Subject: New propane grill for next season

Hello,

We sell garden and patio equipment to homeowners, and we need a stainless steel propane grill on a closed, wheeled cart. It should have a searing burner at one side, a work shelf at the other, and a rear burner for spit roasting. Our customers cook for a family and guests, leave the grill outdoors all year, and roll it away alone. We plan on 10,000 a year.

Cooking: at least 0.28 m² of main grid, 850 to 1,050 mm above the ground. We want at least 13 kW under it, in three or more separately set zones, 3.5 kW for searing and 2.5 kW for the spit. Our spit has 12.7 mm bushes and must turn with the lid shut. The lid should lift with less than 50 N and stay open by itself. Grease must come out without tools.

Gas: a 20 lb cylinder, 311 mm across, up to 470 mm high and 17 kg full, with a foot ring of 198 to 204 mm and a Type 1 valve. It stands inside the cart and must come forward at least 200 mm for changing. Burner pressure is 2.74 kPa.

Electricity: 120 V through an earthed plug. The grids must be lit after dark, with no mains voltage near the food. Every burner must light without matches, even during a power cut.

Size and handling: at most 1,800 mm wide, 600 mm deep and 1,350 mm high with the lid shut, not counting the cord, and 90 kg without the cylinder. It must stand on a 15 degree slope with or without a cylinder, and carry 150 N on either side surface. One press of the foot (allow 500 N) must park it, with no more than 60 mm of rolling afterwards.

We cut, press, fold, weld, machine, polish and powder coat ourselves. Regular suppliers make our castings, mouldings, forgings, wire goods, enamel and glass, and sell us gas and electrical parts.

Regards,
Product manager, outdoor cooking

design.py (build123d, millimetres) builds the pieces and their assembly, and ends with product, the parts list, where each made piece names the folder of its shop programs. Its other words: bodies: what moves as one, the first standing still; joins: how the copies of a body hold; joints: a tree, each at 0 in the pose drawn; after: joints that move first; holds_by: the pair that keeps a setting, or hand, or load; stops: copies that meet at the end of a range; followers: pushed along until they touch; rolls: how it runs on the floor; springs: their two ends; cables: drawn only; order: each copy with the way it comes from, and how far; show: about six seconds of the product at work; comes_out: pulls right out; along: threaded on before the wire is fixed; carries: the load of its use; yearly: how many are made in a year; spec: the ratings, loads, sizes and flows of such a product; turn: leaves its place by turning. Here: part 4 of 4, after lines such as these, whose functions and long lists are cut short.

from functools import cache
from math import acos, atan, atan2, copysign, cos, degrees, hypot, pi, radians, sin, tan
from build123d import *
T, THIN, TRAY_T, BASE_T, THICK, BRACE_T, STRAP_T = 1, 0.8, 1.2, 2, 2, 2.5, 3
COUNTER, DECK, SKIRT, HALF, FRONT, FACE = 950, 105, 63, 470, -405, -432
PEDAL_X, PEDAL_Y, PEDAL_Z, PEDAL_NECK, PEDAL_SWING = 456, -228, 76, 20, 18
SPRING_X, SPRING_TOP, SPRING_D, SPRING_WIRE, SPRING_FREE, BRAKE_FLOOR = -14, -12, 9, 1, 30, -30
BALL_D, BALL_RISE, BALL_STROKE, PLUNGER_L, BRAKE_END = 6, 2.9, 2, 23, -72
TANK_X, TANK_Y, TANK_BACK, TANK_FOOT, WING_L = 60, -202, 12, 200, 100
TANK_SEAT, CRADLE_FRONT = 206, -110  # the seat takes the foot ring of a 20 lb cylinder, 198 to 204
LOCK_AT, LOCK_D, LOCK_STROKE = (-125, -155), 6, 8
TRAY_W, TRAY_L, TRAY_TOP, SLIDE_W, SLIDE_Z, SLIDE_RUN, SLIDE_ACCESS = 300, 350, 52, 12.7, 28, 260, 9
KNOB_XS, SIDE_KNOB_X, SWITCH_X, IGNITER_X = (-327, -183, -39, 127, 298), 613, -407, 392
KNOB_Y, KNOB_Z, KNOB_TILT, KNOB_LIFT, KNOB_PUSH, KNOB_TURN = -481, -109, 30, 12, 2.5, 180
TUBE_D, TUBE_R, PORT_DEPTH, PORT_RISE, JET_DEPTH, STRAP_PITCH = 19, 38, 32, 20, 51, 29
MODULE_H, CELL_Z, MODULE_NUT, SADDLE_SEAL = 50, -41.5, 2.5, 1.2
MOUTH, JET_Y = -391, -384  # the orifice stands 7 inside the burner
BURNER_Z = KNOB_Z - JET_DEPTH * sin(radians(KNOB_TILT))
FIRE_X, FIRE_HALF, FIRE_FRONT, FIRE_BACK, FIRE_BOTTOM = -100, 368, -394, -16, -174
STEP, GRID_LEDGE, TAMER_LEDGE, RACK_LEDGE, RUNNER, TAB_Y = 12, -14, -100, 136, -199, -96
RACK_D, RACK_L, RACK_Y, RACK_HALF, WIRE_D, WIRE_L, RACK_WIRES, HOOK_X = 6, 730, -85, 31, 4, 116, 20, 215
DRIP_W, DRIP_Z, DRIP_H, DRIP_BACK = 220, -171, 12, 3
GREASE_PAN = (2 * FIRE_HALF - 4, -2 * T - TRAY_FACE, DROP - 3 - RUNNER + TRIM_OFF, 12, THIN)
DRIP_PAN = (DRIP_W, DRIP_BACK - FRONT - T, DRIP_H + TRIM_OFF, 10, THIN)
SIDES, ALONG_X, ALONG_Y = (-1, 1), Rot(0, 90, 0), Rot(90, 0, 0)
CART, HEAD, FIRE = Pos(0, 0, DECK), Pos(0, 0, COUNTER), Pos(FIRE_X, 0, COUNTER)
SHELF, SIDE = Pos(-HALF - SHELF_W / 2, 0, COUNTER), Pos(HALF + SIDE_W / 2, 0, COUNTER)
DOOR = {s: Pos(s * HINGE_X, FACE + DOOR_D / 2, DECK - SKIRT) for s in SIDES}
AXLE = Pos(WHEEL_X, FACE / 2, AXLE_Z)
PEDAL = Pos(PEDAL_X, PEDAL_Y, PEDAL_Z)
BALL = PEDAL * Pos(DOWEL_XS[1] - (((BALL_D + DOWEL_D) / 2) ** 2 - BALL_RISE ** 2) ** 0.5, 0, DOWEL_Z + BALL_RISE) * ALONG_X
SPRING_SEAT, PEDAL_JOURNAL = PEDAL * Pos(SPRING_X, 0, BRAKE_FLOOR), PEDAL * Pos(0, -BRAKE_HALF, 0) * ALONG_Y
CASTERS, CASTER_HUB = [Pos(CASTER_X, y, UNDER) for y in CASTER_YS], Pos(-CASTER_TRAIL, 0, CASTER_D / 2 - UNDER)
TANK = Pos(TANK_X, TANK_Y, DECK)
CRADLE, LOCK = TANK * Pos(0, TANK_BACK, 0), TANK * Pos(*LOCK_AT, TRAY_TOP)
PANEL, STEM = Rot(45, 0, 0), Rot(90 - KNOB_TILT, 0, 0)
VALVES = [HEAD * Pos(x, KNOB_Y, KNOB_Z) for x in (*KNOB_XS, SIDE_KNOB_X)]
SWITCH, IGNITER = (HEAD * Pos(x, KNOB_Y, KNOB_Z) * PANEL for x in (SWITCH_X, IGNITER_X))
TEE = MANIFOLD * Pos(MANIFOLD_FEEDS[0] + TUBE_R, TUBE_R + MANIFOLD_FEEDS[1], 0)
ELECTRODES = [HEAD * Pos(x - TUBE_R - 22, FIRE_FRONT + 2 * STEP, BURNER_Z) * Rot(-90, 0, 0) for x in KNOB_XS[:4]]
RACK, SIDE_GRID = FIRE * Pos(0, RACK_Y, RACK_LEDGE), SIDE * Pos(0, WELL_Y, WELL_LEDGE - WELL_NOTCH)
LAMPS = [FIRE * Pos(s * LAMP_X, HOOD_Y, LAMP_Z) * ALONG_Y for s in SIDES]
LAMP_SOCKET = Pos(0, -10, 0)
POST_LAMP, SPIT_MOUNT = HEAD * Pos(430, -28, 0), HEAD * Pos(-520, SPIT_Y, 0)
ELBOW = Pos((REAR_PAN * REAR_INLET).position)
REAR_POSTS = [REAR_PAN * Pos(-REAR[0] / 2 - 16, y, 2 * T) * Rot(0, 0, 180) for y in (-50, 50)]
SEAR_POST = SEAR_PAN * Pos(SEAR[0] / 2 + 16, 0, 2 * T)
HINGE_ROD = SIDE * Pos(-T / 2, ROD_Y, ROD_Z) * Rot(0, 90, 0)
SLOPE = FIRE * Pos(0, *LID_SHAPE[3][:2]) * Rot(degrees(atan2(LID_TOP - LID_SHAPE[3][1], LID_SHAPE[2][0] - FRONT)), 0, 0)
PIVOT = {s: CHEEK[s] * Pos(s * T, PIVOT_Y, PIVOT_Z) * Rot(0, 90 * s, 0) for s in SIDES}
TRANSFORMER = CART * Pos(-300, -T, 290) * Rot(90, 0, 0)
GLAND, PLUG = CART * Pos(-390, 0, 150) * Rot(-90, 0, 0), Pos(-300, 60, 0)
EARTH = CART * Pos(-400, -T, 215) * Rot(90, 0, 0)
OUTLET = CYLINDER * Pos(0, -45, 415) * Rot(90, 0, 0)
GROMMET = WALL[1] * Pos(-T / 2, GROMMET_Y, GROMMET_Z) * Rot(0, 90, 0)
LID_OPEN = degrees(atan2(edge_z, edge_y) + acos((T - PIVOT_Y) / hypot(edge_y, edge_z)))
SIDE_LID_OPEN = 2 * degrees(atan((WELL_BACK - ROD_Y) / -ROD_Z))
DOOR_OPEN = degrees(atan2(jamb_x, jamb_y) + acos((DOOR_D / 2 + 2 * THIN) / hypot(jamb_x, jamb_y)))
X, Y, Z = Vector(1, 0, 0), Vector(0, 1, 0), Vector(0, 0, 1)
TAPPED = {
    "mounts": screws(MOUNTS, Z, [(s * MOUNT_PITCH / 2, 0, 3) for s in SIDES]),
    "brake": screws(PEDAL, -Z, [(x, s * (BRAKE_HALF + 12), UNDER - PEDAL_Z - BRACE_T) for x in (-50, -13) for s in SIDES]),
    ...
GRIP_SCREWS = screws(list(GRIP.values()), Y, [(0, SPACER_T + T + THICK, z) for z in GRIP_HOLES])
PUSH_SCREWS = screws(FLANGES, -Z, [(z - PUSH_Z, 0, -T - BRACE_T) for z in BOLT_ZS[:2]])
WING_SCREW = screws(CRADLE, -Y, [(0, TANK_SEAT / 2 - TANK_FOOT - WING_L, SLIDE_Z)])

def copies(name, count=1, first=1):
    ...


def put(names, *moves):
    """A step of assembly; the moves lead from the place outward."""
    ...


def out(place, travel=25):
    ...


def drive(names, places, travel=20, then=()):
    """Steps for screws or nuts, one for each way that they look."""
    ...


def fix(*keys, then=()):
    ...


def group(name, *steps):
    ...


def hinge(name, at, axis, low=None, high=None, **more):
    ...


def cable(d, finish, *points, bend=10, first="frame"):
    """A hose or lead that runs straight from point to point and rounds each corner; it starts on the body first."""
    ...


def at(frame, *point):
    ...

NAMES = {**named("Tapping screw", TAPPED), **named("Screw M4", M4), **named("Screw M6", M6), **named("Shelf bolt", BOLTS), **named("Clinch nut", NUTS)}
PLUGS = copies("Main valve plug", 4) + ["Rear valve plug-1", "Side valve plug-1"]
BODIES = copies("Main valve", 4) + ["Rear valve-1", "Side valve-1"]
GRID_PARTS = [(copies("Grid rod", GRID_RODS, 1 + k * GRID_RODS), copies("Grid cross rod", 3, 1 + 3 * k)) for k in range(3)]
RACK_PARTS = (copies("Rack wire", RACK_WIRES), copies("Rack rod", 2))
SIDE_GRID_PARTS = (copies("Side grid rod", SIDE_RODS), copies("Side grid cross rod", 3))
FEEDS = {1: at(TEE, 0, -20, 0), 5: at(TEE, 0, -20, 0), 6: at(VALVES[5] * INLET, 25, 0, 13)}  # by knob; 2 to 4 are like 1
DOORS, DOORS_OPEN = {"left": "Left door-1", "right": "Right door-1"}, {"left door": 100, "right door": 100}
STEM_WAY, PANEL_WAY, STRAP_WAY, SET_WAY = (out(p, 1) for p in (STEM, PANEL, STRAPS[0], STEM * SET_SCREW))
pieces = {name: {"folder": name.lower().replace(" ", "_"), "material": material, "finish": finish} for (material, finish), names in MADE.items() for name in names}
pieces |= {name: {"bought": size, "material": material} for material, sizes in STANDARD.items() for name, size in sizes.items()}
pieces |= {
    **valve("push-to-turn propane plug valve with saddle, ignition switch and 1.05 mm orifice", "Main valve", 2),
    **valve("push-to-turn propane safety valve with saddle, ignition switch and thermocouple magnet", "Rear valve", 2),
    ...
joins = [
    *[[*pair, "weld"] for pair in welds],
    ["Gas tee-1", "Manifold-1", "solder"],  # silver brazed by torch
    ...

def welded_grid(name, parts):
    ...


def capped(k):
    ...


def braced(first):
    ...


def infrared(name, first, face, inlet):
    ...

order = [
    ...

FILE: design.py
    group("control panel", *capped(0), put("@manifold", -STEM_WAY * 160), put(copies("Bezel", 5), STEM_WAY * 50), *fix("bezels"),
          put(copies("Knob", 5), STEM_WAY * 40), put(copies("Set screw", 5), SET_WAY * 20), put("Light switch-1", PANEL_WAY * 30),
          put("Ignition module-1", -PANEL_WAY * 100), put("Module nut-1", PANEL_WAY * 30),
          put("Battery spring-1", PANEL_WAY * 70), put("Battery-1", PANEL_WAY * 70), put("Battery cap-1", PANEL_WAY * 30),
          put("Grease tray trim-1", -Z * 30), *fix("tray trim")),
    *infrared("rear", 1, -Y, X),
    *[group(f"rail {k}", put(f"Nut rail-{k}"), *fix(f"Nut rail-{k}")) for k in (1, 2)],
    group("left side", put("Left firebox side-1"), *fix("Left firebox side-1"), put(["Rack ledge-1", "Pivot nut-1"], X * 30), put("@rail 1", X * 30)),
    group("right side", put("Right firebox side-1"), put(["Rack ledge-2", "Pivot nut-2"], -X * 30)),
    group("hood", put("Hood back-1"), put(copies("Rack hook", 2), -Y * 20)),

    group("firebox", put(["Firebox front-1", "Firebox back-1", "Burner rail-1"]), put("@left side", -X * 40), put("@right side", X * 40),
          *[put(f"Firebox liner-{k + 1}", X * -s * 25, Z * 420) for k, s in enumerate(SIDES)], put("@hood", Z * 250),
          put("@rear burner", Y * 70), *fix("rear burner"), put(["Infrared electrode-1", "Thermocouple-1"], -Y * 450), *fix("rear posts"),
          put("Rear orifice elbow-1", X * 20, Y * 60), *fix("elbow"), put(copies("Lamp", 2), -Y * 450), *fix("lamps")),
    put("@firebox", Z * 220), *fix("firebox left", then=[X * 20, Z * 100, -Y * 450]),
    put("@control panel", -Y * 200), *fix("control panel", then=[Y * 30, Z * 250]),  # the left two through the firebox, as in service
    put("Rear baffle-1", Y * 60), *fix("baffle sides", "baffle foot"),
    group("top panel", put("Top panel-1"), put("@rail 2", -X * 30, -Z * 80), put("Post lamp-1", Z * 30), put("Post lamp nut-1", -Z * 40)), put("@top panel", Z * 300), *fix("firebox right", then=[-X * 20, Z * 100, -Y * 450]),
    *[step for k in range(1, 5) for step in (
        group(f"burner {k}", put(f"Burner-{k}"), put(f"Burner tab-{k}", -Z * 20), put(f"Air shutter-{k}", -Y * 40), put(f"Shutter screw-{k}", Z * 20)),
        put(f"@burner {k}", Y * 25.5, Z * 150, -Y * 450))],
    *fix("burners"), put(copies("Main electrode", 4), Y * 20, Z * 200), *fix("electrodes", then=[Z * 200]),
    group("push bar", put("Push bar-1"), put(copies("Push bar flange", 2), X * 20)),
    group("shelf panel", *capped(1)),
    group("shelf", put("Shelf-1"), *braced(0), put("@shelf panel", -Y * 30), *fix("shelf panel"),
          put("Spit bracket-1", Z * 30), *fix("spit bracket"),
          put("@push bar", -X * 30), *drive(copies("Push bar bolt", 4), PUSH_SCREWS)),
    put("@shelf", -X * 60), *fix("shelf"),
    *infrared("sear", 3, Z, -Y),
    group("side panel", *capped(2), put([BODIES[5], PLUGS[5]], -STEM_WAY * 120), put("Bezel-6", STEM_WAY * 50), *fix("side bezel"),
          put("Knob-6", STEM_WAY * 40), put("Set screw-6", SET_WAY * 20)),
    group("side burner", put("Side housing-1"), *braced(4), put(copies("Burner ledge", 2), -Z * 200), put(copies("Drip runner", 2), -Z * 30),
          put("Lead grommet-5", Y * 20, -Z * 100),
          put("@sear burner", -Z * 2, Y * 20, -Z * 150), *fix("sear burner"),
          put("Infrared electrode-2", Z * 100), *fix("sear post"), put("@side panel", -Y * 40),
          *[put(NAMES["side panel"][2 * k:2 * k + 2], Y * 20, X * 12 * s, -Z * 140) for k, s in enumerate(SIDES)],
          welded_grid("side grid", SIDE_GRID_PARTS), put("@side grid", Z * 50), put("Side lid-1", Z * 50), put("Hinge rod-1", -X * 320)),
    put("@side burner", X * 60), *fix("side"), group("drip tray", put("Drip tray-1"), put("Drip tray pull-1", Y * 20)), put("@drip tray", Y * 450),
    put(copies("Flame tamer", 4), Vector(0, -450, 165)) | {"turn": {"at": list(at(FIRE, 0, FIRE_BACK - STEP, TAMER_LEDGE + 26)), "axis": [-1, 0, 0], "angle": 20}},
    *[step for k, parts in enumerate(GRID_PARTS) for step in (welded_grid(f"grid {k + 1}", parts), put(f"@grid {k + 1}", Z * 21, -Y * 450))],
    welded_grid("rack", RACK_PARTS),
    put("@rack", -Y * 30, Z * 7, -Y * 300) | {"turn": {"at": list(at(RACK, 0, RACK_HALF, RACK_D / 2)), "axis": [-1, 0, 0], "angle": 7}},
    group("grease tray", put("Grease pan-1"), put("Grease tray front-1", -Y * 20)), put("@grease tray", -Y * 550),
    group("lid handle", put("Lid handle tube-1"), put("Left lid handle seat-1", -X * 30), put("Right lid handle seat-1", X * 30)),
    group("lid", put("Lid skin-1"), put("Lid end-1", -X * 20), put("Lid end-2", X * 20), put("Pivot washer-1", X * 20), put("Pivot washer-2", -X * 20),
          put(copies("Handle backing", 2), Y * 20), put("Badge-1", out(SLOPE)),
          put("Thermometer bezel-1", out(SLOPE)), put("Thermometer-1", out(SLOPE, 70)), put("Thermometer nut-1", out(SLOPE, -60)),
          put(copies("Handle insulator", 4), -Y * 20), put("@lid handle", -Y * 20), *drive(copies("Handle screw", 4), GRIP_SCREWS)),
    put("@lid", Z * 260), *drive(copies("Pivot screw", 2), list(PIVOT.values())),
]

# Hoses and leads pass the baffle's window, the bay right of the firebox and the shaft behind it; none enters the fire
# They are bought with flare nuts or push-on terminals at their ends and are held by clips, which are not drawn
BAY = [at(HEAD, 405, -425, -100), at(HEAD, 405, -60, -100)]
MODULE = [at(IGNITER, x, y, -T - MODULE_H) for y in (-8, 8) for x in (-10, -2, 6, 14, 22)]  # its terminals
LAMP_PINS = {x: [[at(p * LAMP_SOCKET, x, y, z) for y, z in ((3 * x - 18, -13), (0, -10), (0, -6))] for p in LAMPS] for x in (-3, 3)}
SWITCH_PINS = [at(SWITCH, 0, y, -17) for y in (-3, 3)]
CORD = [at(PLUG, -17, 0, 13), at(PLUG, -70, 0, 13), at(GLAND, 0, 0, 60), at(GLAND, 0, 0, -45), at(TRANSFORMER, 0, -80, 25)]
HOT_LEAD = "white glass fibre"
TO_SWITCH = [at(HEAD, 405, -418, -45), at(HEAD, SWITCH_X, -418, -45), at(HEAD, SWITCH_X, -425, -125)]
TO_SIDE = [at(HEAD, 435, -432, -155), at(HEAD, 440, -432, -190), at(HEAD, 505, -432, -190), at(HEAD, 510, -432, -150)]


def up_shaft(x, z):
    """From the bay along the back of the firebox at height z, then up at x behind the hood's wall."""
    return [at(HEAD, 320, -14, z), at(FIRE, x, -14, z), at(FIRE, x, -7.5, -25), at(FIRE, x, -7.5, 22)]


def tail(post):
    return [at(post, 0, 0, -32), at(post, 0, 0, -12)]


def contact(k, y):
    """From a terminal of valve k's ignition switch to the run below the valves."""
    return [at(VALVES[k] * STEM, *p) for p in ((-18, y, -18), (-30, y, -18), (-30, y - 14, -28))]


cables = [
    cable(12, "black rubber", at(OUTLET, 48, 0, 66), at(OUTLET, 160, 0, 66), (300, -200, 400), at(TEE, 0, 16, -330), at(TEE, 0, 16, -30),
          bend=70, first="cylinder tray"),  # regulator to manifold
    cable(10, "black rubber", at(TEE, 0, 46, 0), at(TEE, 0, 110, 0), (400, -260, 620), at(GROMMET, 0, 0, -42), at(GROMMET, 0, 0, 42), (610, -410, 625),
          (700, -447, 770), at(VALVES[5] * STEM, 87, 13, -PORT_DEPTH), at(VALVES[5] * STEM, 30, 13, -PORT_DEPTH), bend=60),  # side hose
    cable(8, "stainless steel", at(HEAD, KNOB_XS[4], JET_Y, BURNER_Z), at(HEAD, KNOB_XS[4], -350, BURNER_Z), at(HEAD, 345, -50, -70),
          *up_shaft(ELBOW.position.X - FIRE_X + 19, -70), at(ELBOW, 19, 0, -40), at(ELBOW, 19, 0, -24), bend=25),  # corrugated line to the rear burner
    cable(3, "copper", at(VALVES[4] * STEM, 0, 0, -57), at(HEAD, 305, -418, -150), at(HEAD, 320, -380, -150), at(HEAD, 345, -50, -92),
          *up_shaft(-50, -92), *tail(REAR_POSTS[1])),  # thermocouple
    *[cable(3, HOT_LEAD, MODULE[k], at(HEAD, 375, -425, -163), at(e, 0, 28, -55), at(e, 0, 0, -55), at(e, 0, 0, -12)) for k, e in enumerate(ELECTRODES)],  # sparks
    cable(3, HOT_LEAD, MODULE[4], at(HEAD, 410, -422, -155), *BAY, *up_shaft(50, -84), *tail(REAR_POSTS[0])),
    cable(3, HOT_LEAD, MODULE[9], *TO_SIDE, at(SIDE, 60, -422, -100), at(SIDE, 60, -380, -100), at(SIDE, 81, -340, -107), *tail(SEAR_POST)),
    cable(2, "black", MODULE[8], at(HEAD, 405, -422, -150), at(HEAD, 405, -385, -120), *[at(TAPPED["control panel"][3], 0, 0, z) for z in (18, 3.5)]),  # spark return
    *[cable(2, finish, *way) for y, finish, terminal in ((-7, "red", MODULE[5]), (-1, "black", MODULE[6])) for way in (
        [terminal, at(HEAD, 365, -440, -155), *contact(4, y)[::-1]],
        *[contact(k + 1, y) + contact(k, y)[::-1] for k in range(4)],
        [terminal, *TO_SIDE, *contact(5, y)[::-1]])],  # the valves' switches, in parallel
    cable(8, "black rubber", *CORD, at(TRANSFORMER, 0, -33, 25), bend=30),  # mains cord, 18/3 SJTW
    cable(2, "green and yellow", *CORD, at(EARTH, 35, 0, 2.5), at(EARTH, 16, 0, 2.5), bend=30),  # its earth core
    cable(2, "red", at(TRANSFORMER, 43, 10, 10), at(TRANSFORMER, 705, 10, 10), (405, -26, 660), *BAY[::-1], *TO_SWITCH, SWITCH_PINS[0]),  # 12 V to the switch
    cable(2, HOT_LEAD, SWITCH_PINS[1], *TO_SWITCH[::-1], *BAY, *up_shaft(300, -63), at(FIRE, 300, -12, 100), *LAMP_PINS[-3][1]),  # switch to lamps
    cable(2, HOT_LEAD, at(TRANSFORMER, 43, -10, 10), at(TRANSFORMER, 680, -10, 10), at(HEAD, 380, -30, -59), *up_shaft(315, -59),
          at(FIRE, 315, -12, 100), *LAMP_PINS[3][1]),  # return
    cable(2, HOT_LEAD, SWITCH_PINS[1], *TO_SWITCH[::-1], *BAY, at(POST_LAMP, -2, 0, -40), at(POST_LAMP, -2, 0, -14)),  # switch to post lamp
    cable(2, HOT_LEAD, at(TRANSFORMER, 43, -10, 10), at(TRANSFORMER, 680, -10, 10), at(POST_LAMP, 2, 0, -60), at(POST_LAMP, 2, 0, -14)),  # its return
    *[cable(2, HOT_LEAD, *right[::-1], *left) for left, right in LAMP_PINS.values()],  # the lamps are in parallel
]

product = {
    "name": "Propane cart grill with side burner",
    "yearly": 10000,
    "pieces": pieces,
    "bodies": {
        "frame": ["Base-1"],
        "lid": ["Lid skin-1", *copies("Lid end", 2), "Left lid handle seat-1", "Right lid handle seat-1", *copies("Handle insulator", 4),
                *copies("Handle backing", 2), *copies("Handle screw", 4), "Lid handle tube-1", "Thermometer bezel-1", "Thermometer-1",
                "Thermometer nut-1", "Badge-1", *copies("Pivot washer", 2)],
        "side lid": ["Side lid-1"],
        **{f"{side} door": [name, *copies("Door handle seat", 2, 1 + 2 * k), f"Door handle tube-{k + 1}", *NAMES[f"{side} handle"],
                            *copies("Door bush", 2, 1 + 2 * k), f"Hinge pin-{1 + 2 * k}"]
           for k, (side, name) in enumerate(DOORS.items())},
        "cylinder tray": ["Cylinder tray-1", "Cylinder cradle-1", *NAMES["Cylinder cradle-1"], *copies("Slide runner", 2), *copies("Slide screw", 4, 5),
                          *copies("Slide nut", 4, 5), "Tray lock-1", "Tray lock nut-1", "Cylinder-1", "Regulator-1"],
        "tray lock": ["Tray lock pin-1"],
        "retaining bolt": ["Retaining bolt-1"],
        "grease tray": ["Grease pan-1", "Grease tray front-1"],
        "drip tray": ["Drip tray-1", "Drip tray pull-1"],
        "axle": ["Axle-1", "Brake disc-1", *[f"{name}-{k}" for name in ("Wheel", "Tyre", "Drive plate", "Wheel cap", "Wheel washer") for k in (1, 2)], *NAMES["wheels"]],
        "brake": ["Brake pedal-1", "Pedal pin-1", *copies("Brake dowel", 2)],
        "detent": ["Brake detent ball-1"],
        **{f"swivel {k}": [f"Caster fork-{k}"] for k in (1, 2)},
        **{f"caster {k}": [f"Caster wheel-{k}"] for k in (1, 2)},
        **{f"knob {k + 1}": [f"Knob-{k + 1}", f"Set screw-{k + 1}", plug] for k, plug in enumerate(PLUGS)},
    },
    "joins": joins,

    "joints": [
        # Each lid stays shut by its weight, and open because it leans past its balance on the stop. Two magnets hold each door shut
        hinge("lid", PIVOT[1], -X, 0, LID_OPEN, holds_by="hand"),
        hinge("side lid", HINGE_ROD, -X, 0, SIDE_LID_OPEN, holds_by="hand"),
        *[hinge(f"{side} door", DOOR[s], Z * s, 0, DOOR_OPEN, holds_by="hand") for side, s in zip(DOORS, SIDES)],
        # A valve turns from off only when pushed in, which also closes its ignition switch; its own spring returns the stem
        *[hinge(f"knob {k + 1}", place, STEM_WAY, type="turn-slide", range={"slide": [-KNOB_PUSH, 0], "turn": [0, KNOB_TURN]},
                holds_by=[PLUGS[k], BODIES[k]]) for k, place in enumerate(VALVES)],
        hinge("axle", AXLE, Y),
        *[hinge(f"swivel {k + 1}", place, Z) for k, place in enumerate(CASTERS)],
        *[hinge(f"caster {k + 1}", place * CASTER_HUB, Y, on=f"swivel {k + 1}") for k, place in enumerate(CASTERS)],
        # The detent holds the pedal up. Once trodden, its spring keeps the pawl on the disc, and drops it into the next notch
        hinge("brake", PEDAL, Y, 0, PEDAL_SWING, holds_by=["Brake detent ball-1", "Brake dowel-2"]),
        hinge("detent", BALL, -X, 0, BALL_STROKE, type="slide"),
        {"name": "cylinder tray", "type": "slide", "on": "frame", "moves": "cylinder tray", "at": list(TANK.position), "axis": [0, -1, 0],
         "range": [0, SLIDE_RUN], "after": {**DOORS_OPEN, "tray lock": LOCK_STROKE}, "holds_by": ["Tray lock pin-1", "Base-1"]},
        hinge("tray lock", LOCK, Z, 0, LOCK_STROKE, type="slide", on="cylinder tray"),
        hinge("retaining bolt", WING_SCREW[0], -Y, 0, ((TRAY_L + TANK_SEAT) / 2 - TANK_FOOT + TANK_BACK) * 360, on="cylinder tray", type="screw", pitch=1,
              comes_out=True, after=DOORS_OPEN),
        {"name": "grease tray", "type": "slide", "on": "frame", "moves": "grease tray", "at": list(at(FIRE, 0, FRONT, RUNNER)), "axis": [0, -1, 0],
         "range": [0, GREASE_PAN[1]], "comes_out": True},
        {"name": "drip tray", "type": "slide", "on": "frame", "moves": "drip tray", "at": list(at(SIDE, 0, 0, DRIP_Z)), "axis": [0, 1, 0],
         "range": [0, DRIP_PAN[1]], "comes_out": True},
    ],

    "stops": [
        {"joint": "lid", "at": 0, "between": ["Lid skin-1", "Firebox front-1"]},
        {"joint": "lid", "at": LID_OPEN, "between": ["Lid skin-1", "Rear baffle-1"]},
        {"joint": "side lid", "at": 0, "between": ["Side lid-1", "Burner ledge-1"]},
        {"joint": "side lid", "at": SIDE_LID_OPEN, "between": ["Side lid-1", "Side housing-1"]},
        *[{"joint": f"{side} door", "at": 0, "between": [name, f"Door magnet-{k + 1}"]} for k, (side, name) in enumerate(DOORS.items())],
        *[{"joint": f"{side} door", "at": DOOR_OPEN, "between": [name, f"{side.title()} trim-1"]} for side, name in DOORS.items()],
        *[{"joint": "brake", "at": a, "between": ["Brake pedal-1", "Base-1"]} for a in (0, PEDAL_SWING)],
        *[{"joint": "cylinder tray", "at": a, "between": ["Slide runner-1", "Slide rail-1"]} for a in (0, SLIDE_RUN)],
        {"joint": "drip tray", "at": 0, "between": ["Drip tray-1", "Side housing-1"]},
    ],
    "followers": [{"joint": "detent", "between": ["Brake detent ball-1", "Brake dowel-2"], "toward": -1}],
    "springs": [{"copy": "Brake spring-1", "from": ["frame", list(SPRING_SEAT.position)], "to": ["brake", list(at(PEDAL, SPRING_X, 0, SPRING_TOP))]}],
    "rolls": {"along": [1, 0, 0], "wheels": [["axle", "Tyre-1", "Tyre-2"], ["caster 1", "Caster wheel-1"], ["caster 2", "Caster wheel-2"]]},
    "cables": cables,
    "order": order,
    "show": [
        {"move": {**DOORS_OPEN, "tray lock": LOCK_STROKE}, "seconds": 1},
        {"move": {"cylinder tray": SLIDE_RUN}, "seconds": 0.8},
        {"move": {"cylinder tray": 0}, "seconds": 0.6},
        {"move": {"tray lock": 0, "left door": 0, "right door": 0, "lid": LID_OPEN, "side lid": SIDE_LID_OPEN, "brake": PEDAL_SWING}, "seconds": 1.6},
        {"move": {f"knob {k}.slide": -KNOB_PUSH for k in range(1, 7)}, "seconds": 0.2},
        {"move": {f"knob {k}.turn": 90 for k in range(1, 7)}, "seconds": 0.8},
        {"light": True, "seconds": 1},
    ],
    "carries": [{"on": ["Shelf-1"], "newtons": 150}, {"on": SIDE_GRID_PARTS[0], "newtons": 150}, {"on": GRID_PARTS[1][0], "newtons": 100}],
    "spec": {
        "volts": 120, "watts": 36,
        "size": [1620, None, 1194],
        "loads": [{"joint": "brake", "newtons": 500}],
        "hot": {**{name: 500 for name in copies("Burner", 4)}, "Rear tile-1": 850, "Sear tile-1": 850},
        "flows": [{"of": "propane", "bar": 0.028, "in": list(feed), "out": list(at(VALVES[k - 1], 0, JET_Y - KNOB_Y - 4, BURNER_Z - KNOB_Z)),
                   "open": {f"knob {k}.turn": 90}, "shut": {f"knob {k}.turn": 0}, "bore": 1} for k, feed in FEEDS.items()],
    },
}
